**Stereo mixer channel strip for modular synthesizers**

**Who and why**
- Players who perform with a modular rack need to bring one stereo signal into their mix, shape its tone, place it and silence it, all in one narrow module.

**What it must do**
- Adjust low, middle and high tone separately, up or down from flat. All three settings must be readable together at arm's length on a dim stage.
- Set level and left-right position by hand and by control voltages from other modules.
- Mute with one finger, either to stay muted or only while held.
- Accept and deliver both modular and line level, chosen separately at input and output.
- Show the signal on each side.

**Must fit**
- 3U rack, 6 HP: front 128.5 x 30 mm; two M3 screws 122.5 mm apart, 7.5 mm from the left edge.
- Behind the front: within 110 mm of height, centred, and 30 mm of width. This already allows for the rails.
- Depth behind the front: 40 mm at most, ribbon plug not counted.
- 3.5 mm mono patch plugs.
- The rack's +/-12 V ribbon: 10-way keyed socket, 2.54 mm pitch. It must not go on backwards.

**Use**
- Indoors and dry, in cases that are carried to shows.
- Nothing more than 20 mm proud of the front, so that the lid closes.
- Survives a 50 N push from a plug rammed home or a hand leaning on the tallest controls.
- 120 g at most.

**Business**
- 1,500 a year.
- Parts and labour: EUR 80 at most.
- We are a small electronics workshop. Tooling is limited to EUR 1,000 in total, and one person assembles each unit with hand tools.

## Design

**Thirty millimetres for everything**

I start by counting what has to reach the player. Stereo in, stereo out and two control voltages make six jacks. Three tone bands, pan, the depth of the pan voltage and level make six variable controls. Add a mute, two level switches and two lamps. All of it shares a front 30 mm wide, and the rails take the top and bottom.

Six jacks fit as two columns of three or three columns of two. The first costs another row, 11.5 mm of height, so I take three columns 10 mm apart. The jack bodies are 9 mm wide and the outer ones end 14.5 mm from the centre line, just inside the panel. Their nuts are 9 mm across, which leaves 1 mm between them. No socket wrench goes into that gap, so the nuts are round, with slots for a pin spanner used from the front. The outputs stand in the right column and get red nuts; the others are black.

For the tone bands I compare knobs with sliders. Three knobs in a row on a 10 mm pitch could be about 8 mm across, with 2 mm between them for fingers, and their pointers would have to be read one by one. Three sliders show the tone as a curve, and caps 4.3 mm wide leave 5.7 mm between them. I choose sliders with 20 mm of travel in a body 35 mm long. With 30 mm of travel the body would grow by about 10 mm, and the room between the mute and the level knob would go.

The rest follows below: pan between the two level switches, then mute and pan-voltage depth side by side, then level. The knobs are 13, 8 and 19 mm across, so a hand can tell them apart in the dark. The level knob's rim is still 5.5 mm from each side of the panel.

One toggle does both kinds of mute. It latches up, rests in the middle and springs back from below. Two buttons would take two places.

**Where the circuit goes**

The controls need a board parallel to the panel. It is 29 x 110 mm, and its front is full of bodies, so the small parts go on its back, among the soldered legs. I estimate about 140 small parts, too many for that one face.

A second board could stand at right angles to the first. The legs end 13.5 mm behind the panel, so 26.5 mm of depth remains. A ribbon header at the rear takes 8.9 mm of that, and a strip under 18 mm wide is left. A second board parallel to the first gives the full 29 x 110 mm. The stack is 10 mm from panel to board, 1.6 mm of board, 12 mm of gap, 1.6 mm of board and 8.9 mm of header: 34.1 mm. A third board would add 13.6 mm and break the limit.

The front board takes the input amplifier, equalizer, buffers and lamp drivers. The main board takes the supply, the voltage-controlled amplifiers, pan, mute and clipper, with its trimmers facing the rear. The small parts and trimmers aren't in the model yet; the trimmers must stay lower than the 8.9 mm header. Two plug-in links of eight pins join them. Their headers are surface-mounted, because through-legs at the upper link would run into the middle slider.

Two M2.5 spacers, 12 mm long, hold the boards apart. Both stand in the lower half, since the jacks and sliders above sit at most 1 mm apart and leave no place for a 5 mm screw head. The upper link carries that end.

**One height for every control**

Jacks, rotary potentiometers and toggle all clamp to the panel, so I choose units whose shoulders stand 10 mm above the board. The sliders are 7 mm high and the slide switches 8.5 mm, so they stay clear underneath. The lamps' flanges seat on the panel's back.

The jack's thread is 4.5 mm long and its nut 2.5 mm high. That leaves exactly 2 mm for the panel. Is 2 mm enough? The pan knob takes the worst push. With the panel as a beam on its screws, 50 N x 51.75 x 70.75 / 122.5 gives 1,494 N mm. The pan hole and the two switch windows leave 16.7 mm of width there, so the stress is 1,494 / (16.7 x 2² / 6) = 134 MPa. Aluminium 6061-T6 yields at about 276 MPa. At 1.5 mm the stress would be 239 MPa, too close. In steel a 2 mm panel weighs 51 g instead of 18 g and takes the module past 120 g.

The potentiometer shafts are 15 mm long, which puts the knob tops 15 mm above the panel. A 20 mm shaft under the same knob roof would use up all 20 mm below the lid. The two larger knobs are hollow and pass over the 10 mm nut; the small one is narrower than the nut and sits above it. All three press onto the standard 18-tooth shaft.

**What EUR 1,000 of tooling allows**

It buys no moulds, so knobs and slider caps are catalogue parts, as are the potentiometers, jacks, switches, lamps, header, links, spacers and potentiometer nuts. Standard shafts and lever tips make that possible.

The panel is laser-cut from sheet, and the same set-up engraves the scales 0.3 mm deep. Then it is tumbled and anodised black. This asks for one thickness, no bends and some play: round holes are 0.3 mm over their bushes.

The jack and toggle nuts are turned from 10 mm aluminium bar, tapped and slotted. One jack nut serves both colours; only the dye changes. The boards are etched, drilled and routed, with their small parts placed by machine on one side each.

**Assembly**

Panel, bushes and board must agree without a jig, so the nuts go on before the solder. The spacers are screwed to the front board, and the sliders and slide switches are soldered on. Jacks, potentiometers and lamps are placed loose.

The toggle enters the panel from behind. A key in its hole fits the bush's keyway and squares the pins to the board. Its nut passes over the handle, which is about 5.2 mm across against 5.66 mm inside the thread. The panel is lowered over the controls, all nuts are tightened, and only then are the loose legs soldered, so the joints hold no strain. Knobs and caps are pushed on, the main board is plugged in, and two screws secure it. One person can do all this with spanners, a screwdriver, a soldering iron and cutters for the lamps' long leads; how long it takes is to be measured.

**Check against the brief**

- Front and rack screws: met, 128.5 x 30 mm and 122.5 mm, with the screws 7.5 mm from the left edge. The slots allow 1 mm of sideways shift each way.
- Room behind: met, 110 x 29 mm. The length uses the whole allowance, so the boards may be routed short but never long.
- Depth: met, 34.1 mm of the 40 mm allowed.
- Lid: met, 15 mm at the knobs, 14.5 mm at the upright toggle, against 20 mm.
- Mass: met by sum, about 94 g plus a few grams of small parts.
- 50 N push: to be tested. The panel holds by calculation, at half its yield stress. Alone it would bow roughly 1.7 mm; the board stiffens it by an amount I don't know. The thrust strength of the potentiometers and jacks themselves is not known.
- Tone controls: full travel is met, with the lever about 0.6 mm clear of the slot's rounded ends. Reading them on a dim stage is missed for now. The marks are black on black until they get a pale fill, which comes with the printed legends.
- Plugs and ribbon: met. The jacks' bores are 3.6 mm wide and 14 mm deep for the 3.5 mm plugs. The header has ten pins at 2.54 mm, and its box is keyed against reversal.
- Tone, level, pan, mute, level switching and lamps: each has its control or lamp; the circuit is to be tested.
- Tooling: no moulds or dies; not costed. Taps, solder stencils and set-up charges must be added up against the EUR 1,000.
- EUR 80: not costed. Parts and labour must be priced for 1,500 a year before release. Catalogue parts, a flat panel and one jack nut for two colours serve it.

Two weak spots remain. The main board's top 31 mm overhangs the upper link, with no screw there; whether the link stays seated in a carried case is to be tested. A push on a slider goes into the board, and reaches the panel only through the solder joints of the clamped controls; what those joints can bear must be worked out, then tried on a sample. Supply current is about 40 mA a rail by estimate and must be measured; it will be higher with the outputs driven to their limits.

design.py (build123d, millimetres) builds the pieces and their assembly, and ends with product, the parts list, where each made piece names the folder of its shop programs. Its other words: bodies: what moves as one, the first standing still; joins: how the copies of a body hold; joints: a tree, each at 0 in the pose drawn; holds_by: the pair that keeps a setting, or hand, or load; order: each copy with the way it comes from, and how far; show: about six seconds of the product at work; stands: false if it is held, hung or bolted down; mounted: what a wall, door or bench holds; part_of: the larger machine; yearly: how many are made in a year; spec: the ratings, loads, sizes and flows of such a product.

FILE: design.py
from math import cos, radians, sin, tan

from build123d import *


# Panel; its middle is x = y = 0
PANEL_W, PANEL_L = 30, 128.5
PANEL_T = 2
RACK_X, RACK_PITCH, RACK_SLOT = 7.5 - PANEL_W / 2, 122.5, (5, 3.2)  # mates with 3U rack rails, M3 screws
BUSH_PLAY = 0.3  # of each round hole over its bush or lamp
LEVER_SLOT = (25.5, 2.3)
WINDOW, WINDOW_R = (3, 5.5), 0.8  # for a slide switch's lever

# Places of the controls
COLUMNS, JACK_ROWS, SLIDER_Y = (-10, 0, 10), (49.8, 38.3), 14.5
JACKS = [(x, y) for y in JACK_ROWS for x in COLUMNS]  # left in, level CV, left out, right in, pan CV, right out
SLIDERS = [(x, SLIDER_Y) for x in COLUMNS]  # low, middle, high
LEDS = [(s * 11, -5.2) for s in (-1, 1)]
SWITCHES = [(s * 10.6, -12.4) for s in (-1, 1)]  # input level, output level
TOGGLE, CV = [(s * 7.8, -26.7) for s in (-1, 1)]
PAN, LEVEL = (0, -9.5), (0, -47.3)
POTS = [(PAN, 0), (CV, 0), (LEVEL, 90)]  # place, and how the body is turned on the board

# Settings as drawn
PAN_SET, CV_SET, LEVEL_SET = -6, 145, -20  # degrees clockwise from mid-travel
SLIDER_SET = 0.5  # above mid-travel
NUT_TURNS = (135, 40, 80, 0, 55, 35)  # where the jack nuts' slots come to lie

# Ticks and dots that the sliders and knobs are read by; their pale fill comes with the printed legends
MARK_DEEP = 0.3
TICKS, TICK_PITCH, TICK_X = 7, 3.25, 2.7
TICK, ZERO_TICK = (1.6, 0.4), (1.9, 0.55)
POT_TURN, UNITY = 300, 20
DIALS = [(PAN, 7.3, 1.2, (0,)), (CV, 5.6, 0.6, ()), (LEVEL, 11.4, 1.5, (0, UNITY))]  # place, radius, dot, dots' angles between the two ends
DOTS = [((x + r * sin(radians(a)), y + r * cos(radians(a))), d) for (x, y), r, d, angles in DIALS for a in (-POT_TURN / 2, *angles, POT_TURN / 2)]
TICK_MARKS = [((x + s * TICK_X, y + k * TICK_PITCH), TICK if k else ZERO_TICK) for x, y in SLIDERS for s in (-1, 1) for k in range(-(TICKS // 2), TICKS // 2 + 1)]

# Two circuit boards, which pass between the rails: one carries the controls, and the main board plugs in behind it
BOARD_W, BOARD_L, BOARD_T, BOARD_R = 29, 110, 1.6, 1
GAP = 10  # board to panel
TAIL = 3.5  # legs below the board's top
SPACERS, SPACER_L, SPACER_AF = [(-0.5, -22.5), (-9.5, -50)], 12, 5
SCREW_D, SCREW_PITCH, SCREW_L, SCREW_HEAD, SCREW_HOLE = 2.5, 0.45, 6, (5, 2.1), 2.9  # ISO 7045

# Jack: mates with a 3.5 mm mono plug
JACK_NECK, JACK_PITCH, JACK_NECK_L, JACK_BORE, JACK_REACH = 6, 0.5, 4.5, 3.6, 14
JACK_BODY, JACK_OFF, JACK_SHANK = (9, 10.5), -0.75, 2
JACK_PINS, JACK_PIN, JACK_HOLE = [(0, -5.4), (-2.8, 3.6), (2.8, 3.6)], (1.2, 0.3), 1.5  # sleeve, tip, closed contact

# Round nuts: across, high, radius of the rim; those of the jacks and the toggle are the maker's own pattern
JACK_NUT, TOGGLE_NUT, POT_NUT = (9, 2.5, 1), (9.3, 2.5, 0.5), (10, 2, 0.3)
NUT_SLOT, NUT_LEAD = (1, 0.8), 0.1  # round-bottomed slots for a pin spanner

# Slide potentiometer and its cap
SLIDER_TRAVEL = 20
SLIDER_BODY = (9, 35, 7)
LEVER_T, LEVER_W, LEVER_H, LEVER_TIP_W, LEVER_TIP_H, LEVER_LEAD = 1.2, 4, 15, 3, 5, 0.4
SLIDER_PINS = [(s * x, y) for s in (-1, 1) for x, y in ((1.25, -16), (3.25, 13.5), (1.25, 16))]  # cut end, wiper, boost end of each track
SLIDER_PIN, SLIDER_HOLE = (0.8, 0.4), 1.1
CAP_W, CAP_L = 4.3, 5.5
CAP_H, CAP_CROWN, CAP_GRIP = 6.6, 2.2, (0.2, 0.4)  # the socket is so much smaller than the lever's tip
NOTCH_R, NOTCH_DEEP, NOTCH_Z = 0.5, 0.3, 2  # in each edge of the lever's tip, for a bead in the cap

# Rotary potentiometer
POT_BODY, POT_OFF, POT_BUSH, POT_PITCH, POT_BUSH_L = (9.5, 10.6), -0.3, 7, 0.75, 5
SHAFT_D, SHAFT_L = 6, 15
SPLINES, SPLINE_DEEP, SPLINE_L, SHAFT_SPLIT, SHAFT_LEAD = 18, 0.25, 7, 1, 0.5  # 6 mm split shaft with 18 V teeth
POT_PINS, POT_PIN, POT_HOLE = [(k * 2.5, -7.5) for k in (-1, 0, 1)], (0.9, 0.5), 1.2
POT_LUGS, POT_LUG, POT_LUG_SLOT = [(s * 4.8, 0) for s in (-1, 1)], (0.8, 1.8), (1.3, 2.2)

# Knobs; each stands on its lower rim
KNOB_TOP, KNOB_LIFT = 15, 1  # top and rim above the panel
KNOB_DRAFT = 1.5
KNOB_MOUTH, KNOB_SEAT, KNOB_TIGHT = (6.3, 6.1), 4.5, 0.1  # the bore's tapered mouth and toothed seat; its teeth are so much tighter than the shaft's
KNOB_H, KNOB_EDGE, POINTER_DEEP = KNOB_TOP - KNOB_LIFT, 0.4, 0.5
SHAFT_END = SHAFT_L - PANEL_T  # above the panel
RECESS_D, RECESS_H = POT_NUT[0] + 0.6, POT_BUSH_L - PANEL_T - KNOB_LIFT + 0.5  # clears nut and bush
LEVEL_SKIRT, LEVEL_D, LEVEL_FLUTES, LEVEL_FLUTE_R, LEVEL_FLUTE_DEEP, LEVEL_BLEND = 19, 16.8, 7, 5.5, 1, 2
LEVEL_POINTER, LEVEL_DOT, LEVEL_DOT_R = (0.9, 7.6), 0.9, 8.85
LEVEL_SKIRT_H, LEVEL_CONE_H, LEVEL_CONE = 2.5, 1.2, 65
PAN_SKIRT, PAN_D, PAN_FLUTES, PAN_FLUTE_R, PAN_FLUTE_DEEP, PAN_BLEND, PAN_POINTER = 13, 12.7, 8, 1.8, 0.55, 1, (0.5, 5.3)
PAN_SKIRT_H = 3
CV_D, CV_DOT, CV_DOT_R = 7.8, 1.2, 2.7
CV_LIFT, CV_DRAFT = KNOB_LIFT + RECESS_H, 0.7

# Toggle: its bush is 1/4-40 UNS, whose nut is 5.66 inside and passes over the handle
TOGGLE_BUSH, TOGGLE_PITCH, TOGGLE_BORE, TOGGLE_KEYWAY = 6.35, 25.4 / 40, 4.6, (1.1, 0.45)
KEY_W, KEY_R = 0.9, 2.85  # the panel's key in that keyway, and its tip from the axis
TOGGLE_TILT, TOGGLE_TIP = 14, (5.2, 2.4)
TOGGLE_CASE, TOGGLE_BUSH_L, TOGGLE_PIVOT, TOGGLE_LEVER, TOGGLE_STEM = (7.9, 13.2), 6, 2.5, 14, 2.6
TOGGLE_PINS, TOGGLE_PIN, TOGGLE_HOLE = [(0, k * 4.7) for k in (-1, 0, 1)], (1.2, 0.8), 1.7

# Slide switch
SWITCH_TRAVEL, SWITCH_LEVER, SWITCH_RIBS, SWITCH_RIB_PITCH = 2, (2, 2.5), 3, 0.6
SWITCH_BODY, SWITCH_LEVER_H = (6.6, 9, 8.5), 5.5
SWITCH_PINS, SWITCH_PIN, SWITCH_HOLE = [(s * 1.65, k * 2.5) for s in (-1, 1) for k in (-1, 0, 1)], (0.4, 0.6), 0.9

# LED: its flange seats on the panel's back
LED_D, LED_FLANGE, LED_H = 3, (3.8, 1), 4.3  # lens above the flange
LED_PINS, LED_PIN, LED_HOLE = [(s * 1.27, 0) for s in (-1, 1)], (0.5, 0.5), 0.9

# Power header: a keyed box to DIN 41651, which mates with the 10-way ribbon socket of the rack's +-12 V bus
HEADER, HEADER_PITCH, HEADER_OUT = (8.5, -42), 2.54, 6
HEADER_BOX, HEADER_WALL, HEADER_FLOOR, HEADER_KEY = (8.9, 20.3, 8.9), 1.2, 2.4, 4.5
HEADER_PINS = [(s * HEADER_PITCH / 2, k * HEADER_PITCH) for k in range(-2, 3) for s in (-1, 1)]  # -12 V pair first
HEADER_PIN, HEADER_HOLE, HEADER_TAIL = (0.64, 0.64), 1, 3

# Links between the boards: a surface-mount header, since legs would meet the sliders, in a 2.54 mm socket strip
LINKS = [(0, 19), (-8, -39.5)]  # audio and rails; control voltages and references
LINK_PINS = [(s * HEADER_PITCH / 2, (k - 1.5) * HEADER_PITCH) for k in range(4) for s in (-1, 1)]
LINK_BAR, LINK_FOOT = (5, 4 * HEADER_PITCH, 2.5), 2.4
SOCKET_H, SOCKET_SLOT, SOCKET_DEEP, SOCKET_LEG = 8.5, 0.9, 6.5, (0.25, 0.6)
SOCKET_PINS = [(x - HEADER_PITCH / 2, y) for x, y in LINK_PINS]  # from its right-hand row

BUSHES = [(JACKS, JACK_NECK), (LEDS, LED_D), ([at for at, _ in POTS], POT_BUSH)]  # what passes the panel's plain round holes

# Heights above the floor
Z_MAIN = HEADER_BOX[2]
Z_SOCKETS = Z_MAIN + BOARD_T
Z_BOARD = Z_SOCKETS + SPACER_L
Z_PARTS = Z_BOARD + BOARD_T
Z_PANEL = Z_PARTS + GAP
Z_FACE = Z_PANEL + PANEL_T

UP, DOWN = (Align.CENTER, Align.CENTER, Align.MIN), (Align.CENTER, Align.CENTER, Align.MAX)


def make_panel():
    with BuildPart() as panel:
        with BuildSketch():
            Rectangle(PANEL_W, PANEL_L)
            with Locations(*[(RACK_X, s * RACK_PITCH / 2) for s in (-1, 1)]):
                SlotOverall(*RACK_SLOT, mode=Mode.SUBTRACT)
            with Locations(*SLIDERS):
                SlotOverall(*LEVER_SLOT, rotation=90, mode=Mode.SUBTRACT)
            with Locations(*SWITCHES):
                RectangleRounded(*WINDOW, WINDOW_R, mode=Mode.SUBTRACT)
            for places, d in BUSHES:
                with Locations(*places):
                    Circle((d + BUSH_PLAY) / 2, mode=Mode.SUBTRACT)
            with Locations(TOGGLE):
                Circle((TOGGLE_BUSH + BUSH_PLAY) / 2, mode=Mode.SUBTRACT)
                with Locations((0, -KEY_R)):
                    Rectangle(KEY_W, KEY_W, align=(Align.CENTER, Align.MAX))
        extrude(amount=PANEL_T)
        with BuildSketch(Plane.XY.offset(PANEL_T)):
            for at, size in TICK_MARKS:
                with Locations(at):
                    Rectangle(*size)
            for at, d in DOTS:
                with Locations(at):
                    Circle(d / 2)
        extrude(amount=-MARK_DEEP, mode=Mode.SUBTRACT)
    return panel.part


def drilled_board(holes, lugs=()):
    with BuildPart() as board:
        with BuildSketch():
            RectangleRounded(BOARD_W, BOARD_L, BOARD_R)
            for places, pins, d in [*holes, (SPACERS, [(0, 0)], SCREW_HOLE)]:
                with Locations(*places), Locations(*pins):
                    Circle(d / 2, mode=Mode.SUBTRACT)
            for place in lugs:
                with Locations(place), Locations(*POT_LUGS):
                    SlotOverall(POT_LUG_SLOT[1], POT_LUG_SLOT[0], rotation=90, mode=Mode.SUBTRACT)
        extrude(amount=BOARD_T)
    return board.part


def make_board():
    pots = [Pos(at) * Rot(Z=turn) for at, turn in POTS]
    return drilled_board([(JACKS, JACK_PINS, JACK_HOLE), (SLIDERS, SLIDER_PINS, SLIDER_HOLE), (pots, POT_PINS, POT_HOLE), (SWITCHES, SWITCH_PINS, SWITCH_HOLE),
                          ([TOGGLE], TOGGLE_PINS, TOGGLE_HOLE), (LEDS, LED_PINS, LED_HOLE)], pots)


def make_main_board():
    return drilled_board([([HEADER], HEADER_PINS, HEADER_HOLE), (LINKS, LINK_PINS, HEADER_HOLE)])


def round_nut(bush, d, high, rim):
    wide, deep = NUT_SLOT
    with BuildPart() as nut:
        Cylinder(d / 2, high, align=UP)
        fillet(nut.edges().sort_by(Axis.Z)[-1], rim)
        Hole(bush / 2)
        chamfer(nut.edges(Select.LAST).filter_by(GeomType.CIRCLE).sort_by(Axis.Z)[0], NUT_LEAD)
        with BuildSketch(Plane.YZ), Locations((0, high)):
            SlotOverall(2 * deep, wide, rotation=90)
        extrude(amount=d, both=True, mode=Mode.SUBTRACT)
    return nut.part


def make_jack_nut():
    return round_nut(JACK_NECK, *JACK_NUT)


def make_toggle_nut():
    return round_nut(TOGGLE_BUSH, *TOGGLE_NUT)


# Bought knobs, caps and fasteners; z = 0 is the underside


def knurl(d):
    """The section of the shaft's V teeth, d over their tips."""
    with BuildSketch() as teeth:
        Polygon(*[Vector(d / 2 - k % 2 * SPLINE_DEEP, 0).rotate(Axis.Z, k * 180 / SPLINES) for k in range(2 * SPLINES)], align=None)
    return teeth.sketch


def shaft_bore(lift):
    """Mates with the 6 mm, 18-tooth shaft, for a knob whose rim is so far above the panel."""
    depth = SHAFT_END - lift
    with BuildPart() as bore:
        extrude(knurl(SHAFT_D - KNOB_TIGHT), amount=depth)
        Cone(KNOB_MOUTH[0] / 2, KNOB_MOUTH[1] / 2, depth - KNOB_SEAT, align=UP)
    return bore.part


def fluted_grip(d, flutes, flute_r, deep, blend, pointer):
    """A lobe and the pointer lie toward +y."""
    lean = KNOB_H * tan(radians(KNOB_DRAFT))
    with BuildPart() as grip:
        Cone(d / 2, d / 2 - lean, KNOB_H, rotation=(0, 0, 90 + 180 / flutes), align=UP)
        with PolarLocations(d / 2 - deep + flute_r, flutes, start_angle=90 + 180 / flutes):
            Cone(flute_r, flute_r + lean, KNOB_H, align=UP, mode=Mode.SUBTRACT)
        fillet(grip.edges().filter_by_position(Axis.Z, 1, KNOB_H - 1), blend)
        fillet(grip.faces().sort_by(Axis.Z)[-1].edges(), KNOB_EDGE)
        with Locations((0, -pointer[0] / 2, KNOB_H)):
            Box(*pointer, POINTER_DEEP, align=(Align.CENTER, Align.MIN, Align.MAX), mode=Mode.SUBTRACT)
    return grip.part


def make_level_knob():
    with BuildPart() as knob:
        with BuildSketch():
            Circle(LEVEL_SKIRT / 2)
        extrude(amount=LEVEL_SKIRT_H, taper=KNOB_DRAFT)
        extrude(knob.faces().sort_by(Axis.Z)[-1], amount=LEVEL_CONE_H, taper=LEVEL_CONE)
        add(fluted_grip(LEVEL_D, LEVEL_FLUTES, LEVEL_FLUTE_R, LEVEL_FLUTE_DEEP, LEVEL_BLEND, LEVEL_POINTER))
        with Locations((0, LEVEL_DOT_R, LEVEL_SKIRT_H)):
            Cylinder(LEVEL_DOT / 2, LEVEL_CONE_H, align=UP, mode=Mode.SUBTRACT)
        Cylinder(RECESS_D / 2, RECESS_H, align=UP, mode=Mode.SUBTRACT)  # hollow for the nut
        add(shaft_bore(KNOB_LIFT), mode=Mode.SUBTRACT)
    return knob.part


def make_pan_knob():
    with BuildPart() as knob:
        with BuildSketch():
            Circle(PAN_SKIRT / 2)
        extrude(amount=PAN_SKIRT_H, taper=KNOB_DRAFT)
        add(fluted_grip(PAN_D, PAN_FLUTES, PAN_FLUTE_R, PAN_FLUTE_DEEP, PAN_BLEND, PAN_POINTER))
        Cylinder(RECESS_D / 2, RECESS_H, align=UP, mode=Mode.SUBTRACT)  # hollow for the nut
        add(shaft_bore(KNOB_LIFT), mode=Mode.SUBTRACT)
    return knob.part


def make_cv_knob():
    with BuildPart() as knob:
        with BuildSketch():
            Circle(CV_D / 2)
        extrude(amount=KNOB_TOP - CV_LIFT, taper=CV_DRAFT)
        fillet(knob.edges().sort_by(Axis.Z)[-1], KNOB_EDGE)
        with Locations((0, CV_DOT_R, KNOB_TOP - CV_LIFT)):
            Hole(CV_DOT / 2, POINTER_DEEP)
        add(shaft_bore(CV_LIFT), mode=Mode.SUBTRACT)
    return knob.part


def lever_tip(thick, wide):
    with BuildPart() as tip:
        with BuildSketch(Plane.YZ):
            Rectangle(wide, LEVER_TIP_H, align=(Align.CENTER, Align.MIN))
            with Locations(*[(s * (wide / 2 + NOTCH_R - NOTCH_DEEP), NOTCH_Z) for s in (-1, 1)]):
                Circle(NOTCH_R, mode=Mode.SUBTRACT)
        extrude(amount=thick / 2, both=True)
        chamfer(tip.edges().group_by(Axis.Z)[-1], LEVER_LEAD)
    return tip.part


def make_slider_cap():
    with BuildPart() as cap:
        with BuildSketch(Plane.XZ):
            with BuildLine():
                side = Polyline((0, CAP_H), (0, 0), (CAP_W / 2, 0), (CAP_W / 2 - 0.1, CAP_H - CAP_CROWN))
                TangentArc(side @ 1, (0.3, CAP_H), tangent=side % 1)
                Line((0.3, CAP_H), (0, CAP_H))
            make_face()
        revolve(axis=Axis.Z)
        scale(by=(1, CAP_L / CAP_W, 1), about=(0, 0, 0))
        add(lever_tip(LEVER_T - CAP_GRIP[0], LEVER_TIP_W - CAP_GRIP[1]), mode=Mode.SUBTRACT)
    return cap.part


def make_pot_nut():
    return round_nut(POT_BUSH, *POT_NUT)


def make_spacer():
    with BuildPart() as spacer:
        with BuildSketch():
            RegularPolygon(SPACER_AF / 2, 6, major_radius=False)
            Circle(SCREW_D / 2, mode=Mode.SUBTRACT)
        extrude(amount=SPACER_L)
    return spacer.part


def make_screw():
    d, high = SCREW_HEAD
    with BuildPart() as screw:
        Cylinder(d / 2, high, align=UP)
        fillet(screw.edges().sort_by(Axis.Z)[-1], high / 2)
        Cylinder(SCREW_D / 2, SCREW_L, align=DOWN)
        with Locations((0, 0, high)), PolarLocations(0, 2, angular_range=180):
            Box(d / 2, 0.6, high / 2, align=DOWN, mode=Mode.SUBTRACT)
    return screw.part


# Bought units; z = 0 is the face of the board that they're mounted on


def legs(places, section, top=0, tail=TAIL):
    with BuildPart() as pins:
        with Locations(*[(x, y, -tail) for x, y in places]):
            Box(*section, tail + top, align=UP)
    return pins.part


def make_jack_body():
    with BuildPart() as body:
        with Locations((0, JACK_OFF)):
            Box(*JACK_BODY, GAP, align=UP)
        chamfer(body.edges().filter_by(Axis.Z), 0.5)
        with Locations((0, 0, GAP)):
            CounterBoreHole(JACK_BORE / 2, JACK_NECK / 2, JACK_SHANK, JACK_REACH - JACK_NECK_L)
    return body.part


def make_jack_neck():
    with BuildPart() as neck:
        with BuildSketch(Plane.XY.offset(GAP - JACK_SHANK)):
            Circle(JACK_NECK / 2)
            Circle(JACK_BORE / 2, mode=Mode.SUBTRACT)
        extrude(amount=JACK_SHANK + JACK_NECK_L)
        chamfer(neck.edges().group_by(Axis.Z)[-1], 0.25)
    return neck.part


def make_jack_legs():
    return legs(JACK_PINS, JACK_PIN)


def make_slider_body():
    w, l, h = SLIDER_BODY
    with BuildPart() as body:
        Box(w, l, h, align=UP)
        with Locations((0, 0, h - 1)):
            Box(w - 2, SLIDER_TRAVEL + 2 * LEVER_W, 2.6, align=DOWN, mode=Mode.SUBTRACT)  # its ends stop the carrier
            Box(LEVER_T + 0.4, SLIDER_TRAVEL + LEVER_W + 1, 1, align=UP, mode=Mode.SUBTRACT)
        add(legs(SLIDER_PINS, SLIDER_PIN))
    return body.part


def make_slider_lever():
    w, _, h = SLIDER_BODY
    with BuildPart() as lever:
        with Locations((0, 0, h - 1.1)):
            Box(w - 2.2, 2 * LEVER_W, 2.4, align=DOWN)  # carrier of the wipers
            Box(LEVER_T, LEVER_W, LEVER_H + 1.1 - LEVER_TIP_H, align=UP)
        with Locations((0, 0, h + LEVER_H - LEVER_TIP_H)):
            add(lever_tip(LEVER_T, LEVER_TIP_W))
    return lever.part


def make_pot_body():
    with BuildPart() as body:
        with Locations((0, POT_OFF)):
            Box(*POT_BODY, GAP, align=UP)
        fillet(body.edges().filter_by(Axis.Z), 0.8)
        with Locations((0, POT_PINS[0][1] + 1.95, GAP / 2)):
            Box(POT_BODY[0] - 1, 4.5, 1.6)  # the track's wafer
        add([legs(POT_PINS, POT_PIN, GAP / 2), legs(POT_LUGS, POT_LUG, GAP)])
        with Locations((0, 0, GAP)):
            Cylinder(POT_BUSH / 2, POT_BUSH_L, align=UP)
        with Locations((0, 0, GAP - 2)):
            Cylinder(SHAFT_D / 2 + 0.05, SHAFT_L, align=UP, mode=Mode.SUBTRACT)
    return body.part


def make_pot_shaft():
    top, root = GAP + SHAFT_L, SHAFT_D / 2 - SPLINE_DEEP
    with BuildPart() as shaft:
        with Locations((0, 0, top - SPLINE_L)):
            Cylinder(SHAFT_D / 2, SHAFT_L - SPLINE_L + 1.8, align=DOWN)
        with BuildSketch(Plane.XY.offset(top - SPLINE_L)):
            add(knurl(SHAFT_D))
        extrude(amount=SPLINE_L - SHAFT_LEAD)
        with Locations((0, 0, top)):
            Cone(root - 0.1, root - 0.3, SHAFT_LEAD, align=DOWN)
            Box(SHAFT_SPLIT, 2 * SHAFT_D, SPLINE_L, align=DOWN, mode=Mode.SUBTRACT)
    return shaft.part


def make_toggle_body():
    with BuildPart() as body:
        Box(*TOGGLE_CASE, GAP, align=UP)
        with Locations((0, 0, GAP)):
            Cylinder(TOGGLE_BUSH / 2, TOGGLE_BUSH_L, align=UP)
            chamfer(body.edges().sort_by(Axis.Z)[-1], 0.3)
            Cylinder(TOGGLE_BORE / 2, TOGGLE_BUSH_L, align=UP, mode=Mode.SUBTRACT)
        with Locations((0, -TOGGLE_BUSH / 2, GAP)):
            Box(*TOGGLE_KEYWAY, TOGGLE_BUSH_L, align=(Align.CENTER, Align.MIN, Align.MIN), mode=Mode.SUBTRACT)
        add(legs(TOGGLE_PINS, TOGGLE_PIN))
    return body.part


def make_toggle_lever():
    """About its pivot."""
    with BuildPart() as lever:
        with BuildSketch():
            RectangleRounded(TOGGLE_STEM, TOGGLE_STEM, 1.2)
        with BuildSketch(Plane.XY.offset(TOGGLE_LEVER)):
            RectangleRounded(*TOGGLE_TIP, 0.8)
        loft()
        fillet(lever.edges().group_by(Axis.Z)[-1], 0.3)
        Sphere(TOGGLE_BORE / 2 - 0.05)
    return lever.part


def make_switch_body():
    with BuildPart() as body:
        Box(*SWITCH_BODY, align=UP)
        with Locations((0, 0, SWITCH_BODY[2])):
            Box(SWITCH_LEVER[0] + 0.2, SWITCH_LEVER[1] + SWITCH_TRAVEL, 2, align=DOWN, mode=Mode.SUBTRACT)
        add(legs(SWITCH_PINS, SWITCH_PIN))
    return body.part

def make_switch_lever():
    top = SWITCH_BODY[2] + SWITCH_LEVER_H
    with BuildPart() as lever:
        with Locations((0, 0, top)):
            Box(*SWITCH_LEVER, SWITCH_LEVER_H + 1.95, align=DOWN)
        fillet(lever.edges().filter_by(Axis.Z), 0.4)
        with Locations((0, 0, top)), GridLocations(0, SWITCH_RIB_PITCH, 1, SWITCH_RIBS):
            Box(SWITCH_LEVER[0], 0.3, 0.3, rotation=(45, 0, 0), mode=Mode.SUBTRACT)
    return lever.part


def make_led():
    d, t = LED_FLANGE
    with BuildPart() as led:
        with Locations((0, 0, GAP)):
            Cylinder(LED_D / 2, LED_H, align=UP)
            fillet(led.edges().sort_by(Axis.Z)[-1], LED_D / 2 - 0.05)
            Cylinder(d / 2, t, align=DOWN)
        add(legs(LED_PINS, LED_PIN, GAP - t))
    return led.part


def make_header_pins():
    return legs(HEADER_PINS, HEADER_PIN, HEADER_FLOOR + HEADER_OUT, HEADER_TAIL)


def make_header_bar():
    w, l, h = HEADER_BOX
    with BuildPart() as bar:
        Box(w, l, h, align=UP)
        with BuildSketch(Plane.XY.offset(HEADER_FLOOR)):
            Rectangle(w - 2 * HEADER_WALL, l - 2 * HEADER_WALL)
            Rectangle(w, HEADER_KEY, align=(Align.MIN, Align.CENTER))  # for the socket's key, beside the odd pins
        extrude(amount=h, mode=Mode.SUBTRACT)
        with Locations(*HEADER_PINS):
            Box(*[side - 0.04 for side in HEADER_PIN], HEADER_FLOOR, align=UP, mode=Mode.SUBTRACT)  # tight on the pins
    return bar.part


def make_link_pins():
    pin = HEADER_PIN[0]
    with BuildPart() as pins:
        add(legs(LINK_PINS, HEADER_PIN, SPACER_L - SOCKET_H + HEADER_OUT, 0))
        with GridLocations(HEADER_PITCH + LINK_FOOT, HEADER_PITCH, 2, len(LINK_PINS) // 2):
            Box(LINK_FOOT, pin, pin, align=UP)
    return pins.part


def make_link_bar():
    with BuildPart() as bar:
        with BuildSketch(Plane.XY.offset(SPACER_L - SOCKET_H)):
            Rectangle(*LINK_BAR[:2])
            with Locations(*LINK_PINS):
                Rectangle(*[side - 0.04 for side in HEADER_PIN], mode=Mode.SUBTRACT)  # tight on the pins
        extrude(amount=-LINK_BAR[2])
    return bar.part


def make_socket_contacts():
    """The springs inside aren't drawn."""
    return legs(SOCKET_PINS, SOCKET_LEG, 0, HEADER_TAIL)


def make_socket_strip():
    with BuildPart() as strip:
        with Locations((-HEADER_PITCH / 2, 0)):
            Box(*LINK_BAR[:2], SOCKET_H, align=UP)
        with Locations((0, 0, SOCKET_H)), Locations(*SOCKET_PINS):
            Box(SOCKET_SLOT, SOCKET_SLOT, SOCKET_DEEP, align=DOWN, mode=Mode.SUBTRACT)
        with BuildSketch(Plane.XY.offset(SOCKET_H)), Locations(*SOCKET_PINS):
            Rectangle(1.5 * SOCKET_SLOT, 1.5 * SOCKET_SLOT)
        extrude(amount=-0.3 * SOCKET_SLOT, taper=45, mode=Mode.SUBTRACT)  # leads the pin in
    return strip.part


Z_PIVOT = Z_PANEL + TOGGLE_PIVOT
Z_CAP = Z_PARTS + SLIDER_BODY[2] + LEVER_H - LEVER_TIP_H
SETTINGS = (PAN_SET, CV_SET, LEVEL_SET)

if __name__ == "__main__":
    nut, pot_nut, cap, led = make_jack_nut(), make_pot_nut(), make_slider_cap(), make_led()
    jack_body, jack_neck, jack_legs = make_jack_body(), make_jack_neck(), make_jack_legs()
    slider_body, slider_lever, switch_body, switch_lever = make_slider_body(), make_slider_lever(), make_switch_body(), make_switch_lever()
    pot_body, pot_shaft, spacer, screw = make_pot_body(), make_pot_shaft(), make_spacer(), make_screw()
    link_bar, link_pins, socket_strip, socket_contacts = make_link_bar(), make_link_pins(), make_socket_strip(), make_socket_contacts()
    nuts = [Pos(*at, Z_FACE) * Rot(Z=turn) * nut for at, turn in zip(JACKS, NUT_TURNS)]
    bodies = [Pos(*at, Z_PARTS) * Rot(Z=turn) for at, turn in POTS]
    shafts = [Pos(*at, Z_PARTS) * Rot(Z=-setting) for (at, _), setting in zip(POTS, SETTINGS)]
    header = Pos(*HEADER, Z_MAIN) * Rot(Y=180)
    links = [Pos(*at, Z_BOARD) * Rot(Y=180) for at in LINKS]
    sockets = [Pos(x + HEADER_PITCH / 2, y, Z_SOCKETS) for x, y in LINKS]
    assembly = Compound(children=[
        Pos(0, 0, Z_PANEL) * make_panel(),  # Panel-1
        Pos(0, 0, Z_BOARD) * make_board(),  # Board-1
        Pos(0, 0, Z_MAIN) * make_main_board(),  # Main board-1
        *[place * link_bar for place in links],  # Link bar
        *[place * link_pins for place in links],  # Link pins
        *[place * socket_strip for place in sockets],  # Socket strip
        *[place * socket_contacts for place in sockets],  # Socket contacts
        *[Pos(*at, Z_SOCKETS) * spacer for at in SPACERS],  # Spacer
        *[Pos(*at, z) * Rot(Y=turn) * screw for z, turn in ((Z_PARTS, 0), (Z_MAIN, 180)) for at in SPACERS],  # Screw
        header * make_header_bar(),  # Header bar-1
        header * make_header_pins(),  # Header pins-1
        *[Pos(*at, Z_PARTS) * jack_body for at in JACKS],  # Jack body
        *[Pos(*at, Z_PARTS) * jack_neck for at in JACKS],  # Jack neck
        *[Pos(*at, Z_PARTS) * jack_legs for at in JACKS],  # Jack legs
        *[nuts[k] for k in (0, 1, 3, 4)],  # Black jack nut
        *[nuts[k] for k in (2, 5)],  # Red jack nut
        *[Pos(x, y, Z_PARTS) * slider_body for x, y in SLIDERS],  # Slider body
        *[Pos(x, y + SLIDER_SET, Z_PARTS) * slider_lever for x, y in SLIDERS],  # Slider lever
        *[Pos(x, y + SLIDER_SET, Z_CAP) * cap for x, y in SLIDERS],  # Slider cap
        bodies[0] * pot_body,  # Pan pot body-1
        shafts[0] * pot_shaft,  # Pan pot shaft-1
        *[place * pot_body for place in bodies[1:]],  # Pot body
        *[place * pot_shaft for place in shafts[1:]],  # Pot shaft
        *[Pos(*at, Z_FACE) * pot_nut for at, _ in POTS],  # Pot nut
        Pos(*PAN, Z_FACE + KNOB_LIFT) * Rot(Z=-PAN_SET) * make_pan_knob(),  # Pan knob-1
        Pos(*CV, Z_FACE + CV_LIFT) * Rot(Z=-CV_SET) * make_cv_knob(),  # CV knob-1
        Pos(*LEVEL, Z_FACE + KNOB_LIFT) * Rot(Z=-LEVEL_SET) * make_level_knob(),  # Level knob-1
        Pos(*TOGGLE, Z_PARTS) * make_toggle_body(),  # Toggle body-1
        Pos(*TOGGLE, Z_PIVOT) * Rot(X=-TOGGLE_TILT) * make_toggle_lever(),  # Toggle lever-1
        Pos(*TOGGLE, Z_FACE) * Rot(Z=90) * make_toggle_nut(),  # Toggle nut-1
        *[Pos(x, y, Z_PARTS) * switch_body for x, y in SWITCHES],  # Switch body
        *[Pos(x, y + SWITCH_TRAVEL / 2, Z_PARTS) * switch_lever for x, y in SWITCHES],  # Switch lever
        *[Pos(*at, Z_PARTS) * led for at in LEDS],  # LED
    ])


def copies(name, count):
    return [f"{name}-{k + 1}" for k in range(count)]


def thread(male, d, pitch, z, length):
    return [{"male": male, "d": d, "pitch": pitch, "from": [0, 0, z], "to": [0, 0, z + length]}]


def bought(name, material, finish, grams, **more):
    return {"bought": name, "material": material, "finish": finish, "grams": grams, **more}


def put(names, travel=20, way=1):
    return {"put": names, "from": [0, 0, way], "travel": travel}


JACK_UNIT = "audio jack socket 3.5 mm, mono, switched, upright on a board, M6x0.5 neck"
SLIDER_UNIT = "slide potentiometer 20 mm, stereo, 100k linear, for boards"
POT_UNIT = "PCB potentiometer 9 mm, 100k linear, M7 bush, splined shaft 15"
PAN_UNIT = POT_UNIT + ", centre detent"
TOGGLE_UNIT = "toggle switch 1/4-40, on-off-(on), SPDT, flat handle, board pins, 3 A 250 V"
SWITCH_UNIT = "slide switch DPDT, 9 x 6.6 x 8.5, 2 mm travel, 0.3 A 30 V"
HEADER_UNIT = "power box header, keyed, 10 pins in two rows at 2.54 mm, for a ribbon socket"
LINK_UNIT = "pin header 2x4, 2.54 mm pitch, straight, surface-mount"
SOCKET_UNIT = "pin header, female 2x4, 2.54 mm pitch, 8.5 mm high"
KNOB_UNIT = "control knob for shaft 6 mm knurled 18T, "
BANDS, ENDS, KNOBS = ("low", "mid", "high"), ("input", "output"), ("pan", "pan CV", "level")
POT_BODIES, POT_SHAFTS = ["Pan pot body-1", *copies("Pot body", 2)], ["Pan pot shaft-1", *copies("Pot shaft", 2)]
KNOB_COPIES = ["Pan knob-1", "CV knob-1", "Level knob-1"]
SOLDERED = [*copies("Link pins", 2), *copies("Jack legs", 6), *copies("Slider body", 3), *POT_BODIES, "Toggle body-1", *copies("Switch body", 2), *copies("LED", 2)]
THROW = [0, sin(radians(TOGGLE_TILT)) * TOGGLE_LEVER, cos(radians(TOGGLE_TILT)) * TOGGLE_LEVER]  # along the toggle's handle
JACK_THREAD = thread(False, JACK_NECK, JACK_PITCH, 0, JACK_NUT[1])

product = {
    "name": "Stereo channel strip, 6 HP synthesizer module",
    "yearly": 1500,
    "pieces": {
        "Panel": {"folder": "panel", "material": "aluminium 6061-T6", "finish": "black anodised"},
        "Board": {"folder": "board", "material": "FR4", "finish": "green plastic"},  # green solder mask
        "Main board": {"folder": "main_board", "material": "FR4", "finish": "green plastic"},
        "Black jack nut": {"folder": "jack_nut", "material": "aluminium 6061-T6", "finish": "black anodised", "threads": JACK_THREAD},
        "Red jack nut": {"folder": "jack_nut", "material": "aluminium 6061-T6", "finish": "red anodised", "threads": JACK_THREAD},
        "Toggle nut": {"folder": "toggle_nut", "material": "aluminium 6061-T6", "finish": "black anodised", "threads": thread(False, TOGGLE_BUSH, TOGGLE_PITCH, 0, TOGGLE_NUT[1])},
        "Level knob": bought(KNOB_UNIT + "17 x 14, skirt 19, seven flutes, grey, white pointer", "abs", "#74898f plastic", 2.4),
        "Pan knob": bought(KNOB_UNIT + "13 x 14, eight flutes, white, black pointer", "abs", "white plastic", 1.2),
        "CV knob": bought(KNOB_UNIT + "8 x 11.5, plain, pale grey, black dot", "abs", "#a9bcc2 plastic", 0.3),
        "Slider cap": bought("soft push-on cap for a slide potentiometer's lever 3 x 1.2, oval, red", "TPE", "#d01c2a plastic", 0.1),
        "Jack body": bought(JACK_UNIT, "pa6, glass-filled", "black plastic", 0.6),
        "Jack neck": bought(JACK_UNIT, "brass", "nickel", 0.6, threads=thread(True, JACK_NECK, JACK_PITCH, GAP, JACK_NECK_L)),
        "Jack legs": bought(JACK_UNIT, "brass", "tinned", 0.032),
        "Slider body": bought(SLIDER_UNIT, "steel", "blackened steel", 4),  # a steel frame on a plastic base
        "Slider lever": bought(SLIDER_UNIT, "steel", "blackened steel", 0.7),  # a steel lever in a plastic carrier
        "Pan pot body": bought(PAN_UNIT, "zinc steel", "zinc steel", 3.4, threads=thread(True, POT_BUSH, POT_PITCH, GAP, POT_BUSH_L)),
        "Pan pot shaft": bought(PAN_UNIT, "aluminium", "aluminium", 1.1),
        "Pot body": bought(POT_UNIT, "zinc steel", "zinc steel", 3.4, threads=thread(True, POT_BUSH, POT_PITCH, GAP, POT_BUSH_L)),
        "Pot shaft": bought(POT_UNIT, "aluminium", "aluminium", 1.1),
        "Pot nut": bought("slotted round panel nut M7x0.75, 10 wide, 2 thick, blackened brass", "brass", "black", 0.6, threads=thread(False, POT_BUSH, POT_PITCH, 0, POT_NUT[1])),
        "Toggle body": bought(TOGGLE_UNIT, "brass", "nickel", 3.3, threads=thread(True, TOGGLE_BUSH, TOGGLE_PITCH, GAP, TOGGLE_BUSH_L)),  # a brass bush on a thermoset case
        "Toggle lever": bought(TOGGLE_UNIT, "brass", "chrome", 1.2),
        "Switch body": bought(SWITCH_UNIT, "steel", "blackened steel", 0.9),  # a steel cover on a plastic base
        "Switch lever": bought(SWITCH_UNIT, "pom", "black plastic", 0.06),
        "LED": bought("LED 3 mm, red and green, two long leads, diffused, 20 mA", "epoxy, tinned leads", "#d8dccf plastic", 0.15),
        "Header bar": bought(HEADER_UNIT, "pbt, glass-filled", "black plastic", 1.1),
        "Header pins": bought(HEADER_UNIT, "brass", "gold", 0.4),
        "Link bar": bought(LINK_UNIT, "pa6, glass-filled", "black plastic", 0.16),
        "Link pins": bought(LINK_UNIT, "brass, gold flash", "gold", 0.33),
        "Socket strip": bought(SOCKET_UNIT, "pbt, glass-filled", "black plastic", 0.3),
        "Socket contacts": bought(SOCKET_UNIT, "phosphor bronze, gold flash", "gold", 0.038),
        "Spacer": bought("hexagon standoff M2.5 x 12, female-female, 5 across flats, brass", "brass", "brass", 1.83, threads=thread(False, SCREW_D, SCREW_PITCH, 0, SPACER_L)),
        "Screw": {"bought": "ISO7045 M2.5x6"},
    },
    "bodies": {
        "frame": ["Panel-1"],
        **{band: [f"Slider lever-{k}", f"Slider cap-{k}"] for k, band in enumerate(BANDS, 1)},
        **{name: [shaft, knob] for name, shaft, knob in zip(KNOBS, POT_SHAFTS, KNOB_COPIES)},
        **{end: [f"Switch lever-{k}"] for k, end in enumerate(ENDS, 1)},
        "mute": ["Toggle lever-1"],
    },
    "joins": [
        *[[part, "Board-1", "solder"] for part in SOLDERED],  # jacks, pots, toggle and LEDs only once the nuts are tight
        *[[part, "Main board-1", "solder"] for part in ("Header pins-1", *copies("Socket contacts", 2))],
        *[[f"Jack neck-{k}", f"Jack body-{k}", "press"] for k in range(1, 7)],  # as the unit is sold; drawn size on size
        ["Header pins-1", "Header bar-1", "press"],
        *[[f"Link pins-{k}", f"Link bar-{k}", "press"] for k in (1, 2)],
        *[[knob, shaft, "press"] for knob, shaft in zip(KNOB_COPIES, POT_SHAFTS)],  # all 18 teeth engage, and the split shaft springs against them
        *[[f"Slider cap-{k}", f"Slider lever-{k}", "press"] for k in (1, 2, 3)],  # stretched on, with two beads in the lever's notches
    ],
    "joints": [
        *[{"name": band, "type": "slide", "on": "frame", "moves": band, "at": [x, y + SLIDER_SET, Z_PARTS + SLIDER_BODY[2]], "axis": [0, 1, 0],
           "range": [s * SLIDER_TRAVEL / 2 - SLIDER_SET for s in (-1, 1)], "holds_by": [f"Slider body-{k}", f"Slider lever-{k}"]}
          for k, (band, (x, y)) in enumerate(zip(BANDS, SLIDERS), 1)],
        *[{"name": name, "type": "hinge", "on": "frame", "moves": name, "at": [*at, Z_PANEL], "axis": [0, 0, -1],
           "range": [s * POT_TURN / 2 - setting for s in (-1, 1)], "holds_by": [body, shaft]}
          for name, (at, _), setting, body, shaft in zip(KNOBS, POTS, SETTINGS, POT_BODIES, POT_SHAFTS)],
        *[{"name": end, "type": "slide", "on": "frame", "moves": end, "at": [x, y + SWITCH_TRAVEL / 2, Z_PARTS + SWITCH_BODY[2]], "axis": [0, -1, 0],
           "range": [0, SWITCH_TRAVEL], "holds_by": [f"Switch body-{k}", f"Switch lever-{k}"]}
          for k, (end, (x, y)) in enumerate(zip(ENDS, SWITCHES), 1)],
        {"name": "mute", "type": "hinge", "on": "frame", "moves": "mute", "at": [*TOGGLE, Z_PIVOT], "axis": [1, 0, 0],
         "range": [0, 2 * TOGGLE_TILT], "holds_by": ["Toggle body-1", "Toggle lever-1"]},  # holds up and in the middle, but springs back from down
    ],
    "order": [
        {"put": ["Board-1"]},
        *[put([f"Link bar-{k}", f"Link pins-{k}"], way=-1) for k in (1, 2)],
        put(copies("Spacer", 2), way=-1),
        put(["Screw-1", "Screw-2"]),
        *[put([f"Slider body-{k}", f"Slider lever-{k}"]) for k in (1, 2, 3)],
        *[put([f"Switch body-{k}", f"Switch lever-{k}"]) for k in (1, 2)],
        *[put([f"Jack {part}-{k}" for part in ("body", "neck", "legs")]) for k in range(1, 7)],
        *[put([body, shaft]) for body, shaft in zip(POT_BODIES, POT_SHAFTS)],
        put(copies("LED", 2)),
        {"group": "front", "steps": [
            {"put": ["Panel-1"]},
            {"put": ["Toggle body-1", "Toggle lever-1"], "path": [[0, 0, -TOGGLE_BUSH_L - 0.1], [0, -1, 0], [-v for v in THROW]]},  # the key squares its pins to the board's holes
            {"put": ["Toggle nut-1"], "path": [[0, 0, TOGGLE_BUSH_L - PANEL_T + 0.1], [0, 1, 0], THROW]},  # over the thrown handle
        ]},
        put(["@front"], 30),  # the bushes guide the panel before the toggle's pins reach the board
        put([*copies("Black jack nut", 4), *copies("Red jack nut", 2)]),
        put(copies("Pot nut", 3)),
        put(KNOB_COPIES),
        put(copies("Slider cap", 3)),
        {"group": "main", "steps": [
            {"put": ["Main board-1"]},
            *[put([f"Socket strip-{k}", f"Socket contacts-{k}"]) for k in (1, 2)],
            put(["Header bar-1", "Header pins-1"], way=-1),
        ]},
        put(["@main"], way=-1),
        put(["Screw-3", "Screw-4"], way=-1),
    ],
    "show": [
        {"move": {"input": SWITCH_TRAVEL, "output": SWITCH_TRAVEL, "mute": TOGGLE_TILT}, "seconds": 0.6},
        {"light": True, "seconds": 0.3},
        {"move": {"level": 140}, "seconds": 1},
        {"move": {"low": 9, "mid": -10, "high": 6}, "seconds": 1.2},
        {"move": {"pan": -140, "pan CV": -200}, "seconds": 1},
        {"move": {"pan": 150, "low": -6, "mid": 5, "high": -9}, "seconds": 1.3},
        {"move": {"mute": 0}, "seconds": 0.3},
        {"light": False, "seconds": 0.3},
    ],
    "stands": False,
    "mounted": ["Panel-1"],  # by two M3 screws on the rack's rails
    "part_of": "modular synthesizer rack",
    "spec": {
        "size": [PANEL_W, PANEL_L, None],
        "volts": 24, "watts": 1,  # +12 V and -12 V about ground
        "mates": [["Panel-1", f"holes {RACK_PITCH}"]],
        "loads": [{"on": copy, "newtons": 50, "way": [0, 0, -1]} for copy in ("Jack neck-5", "Pan knob-1")],  # a plug rammed home; a hand leaning on a knob
    },
}
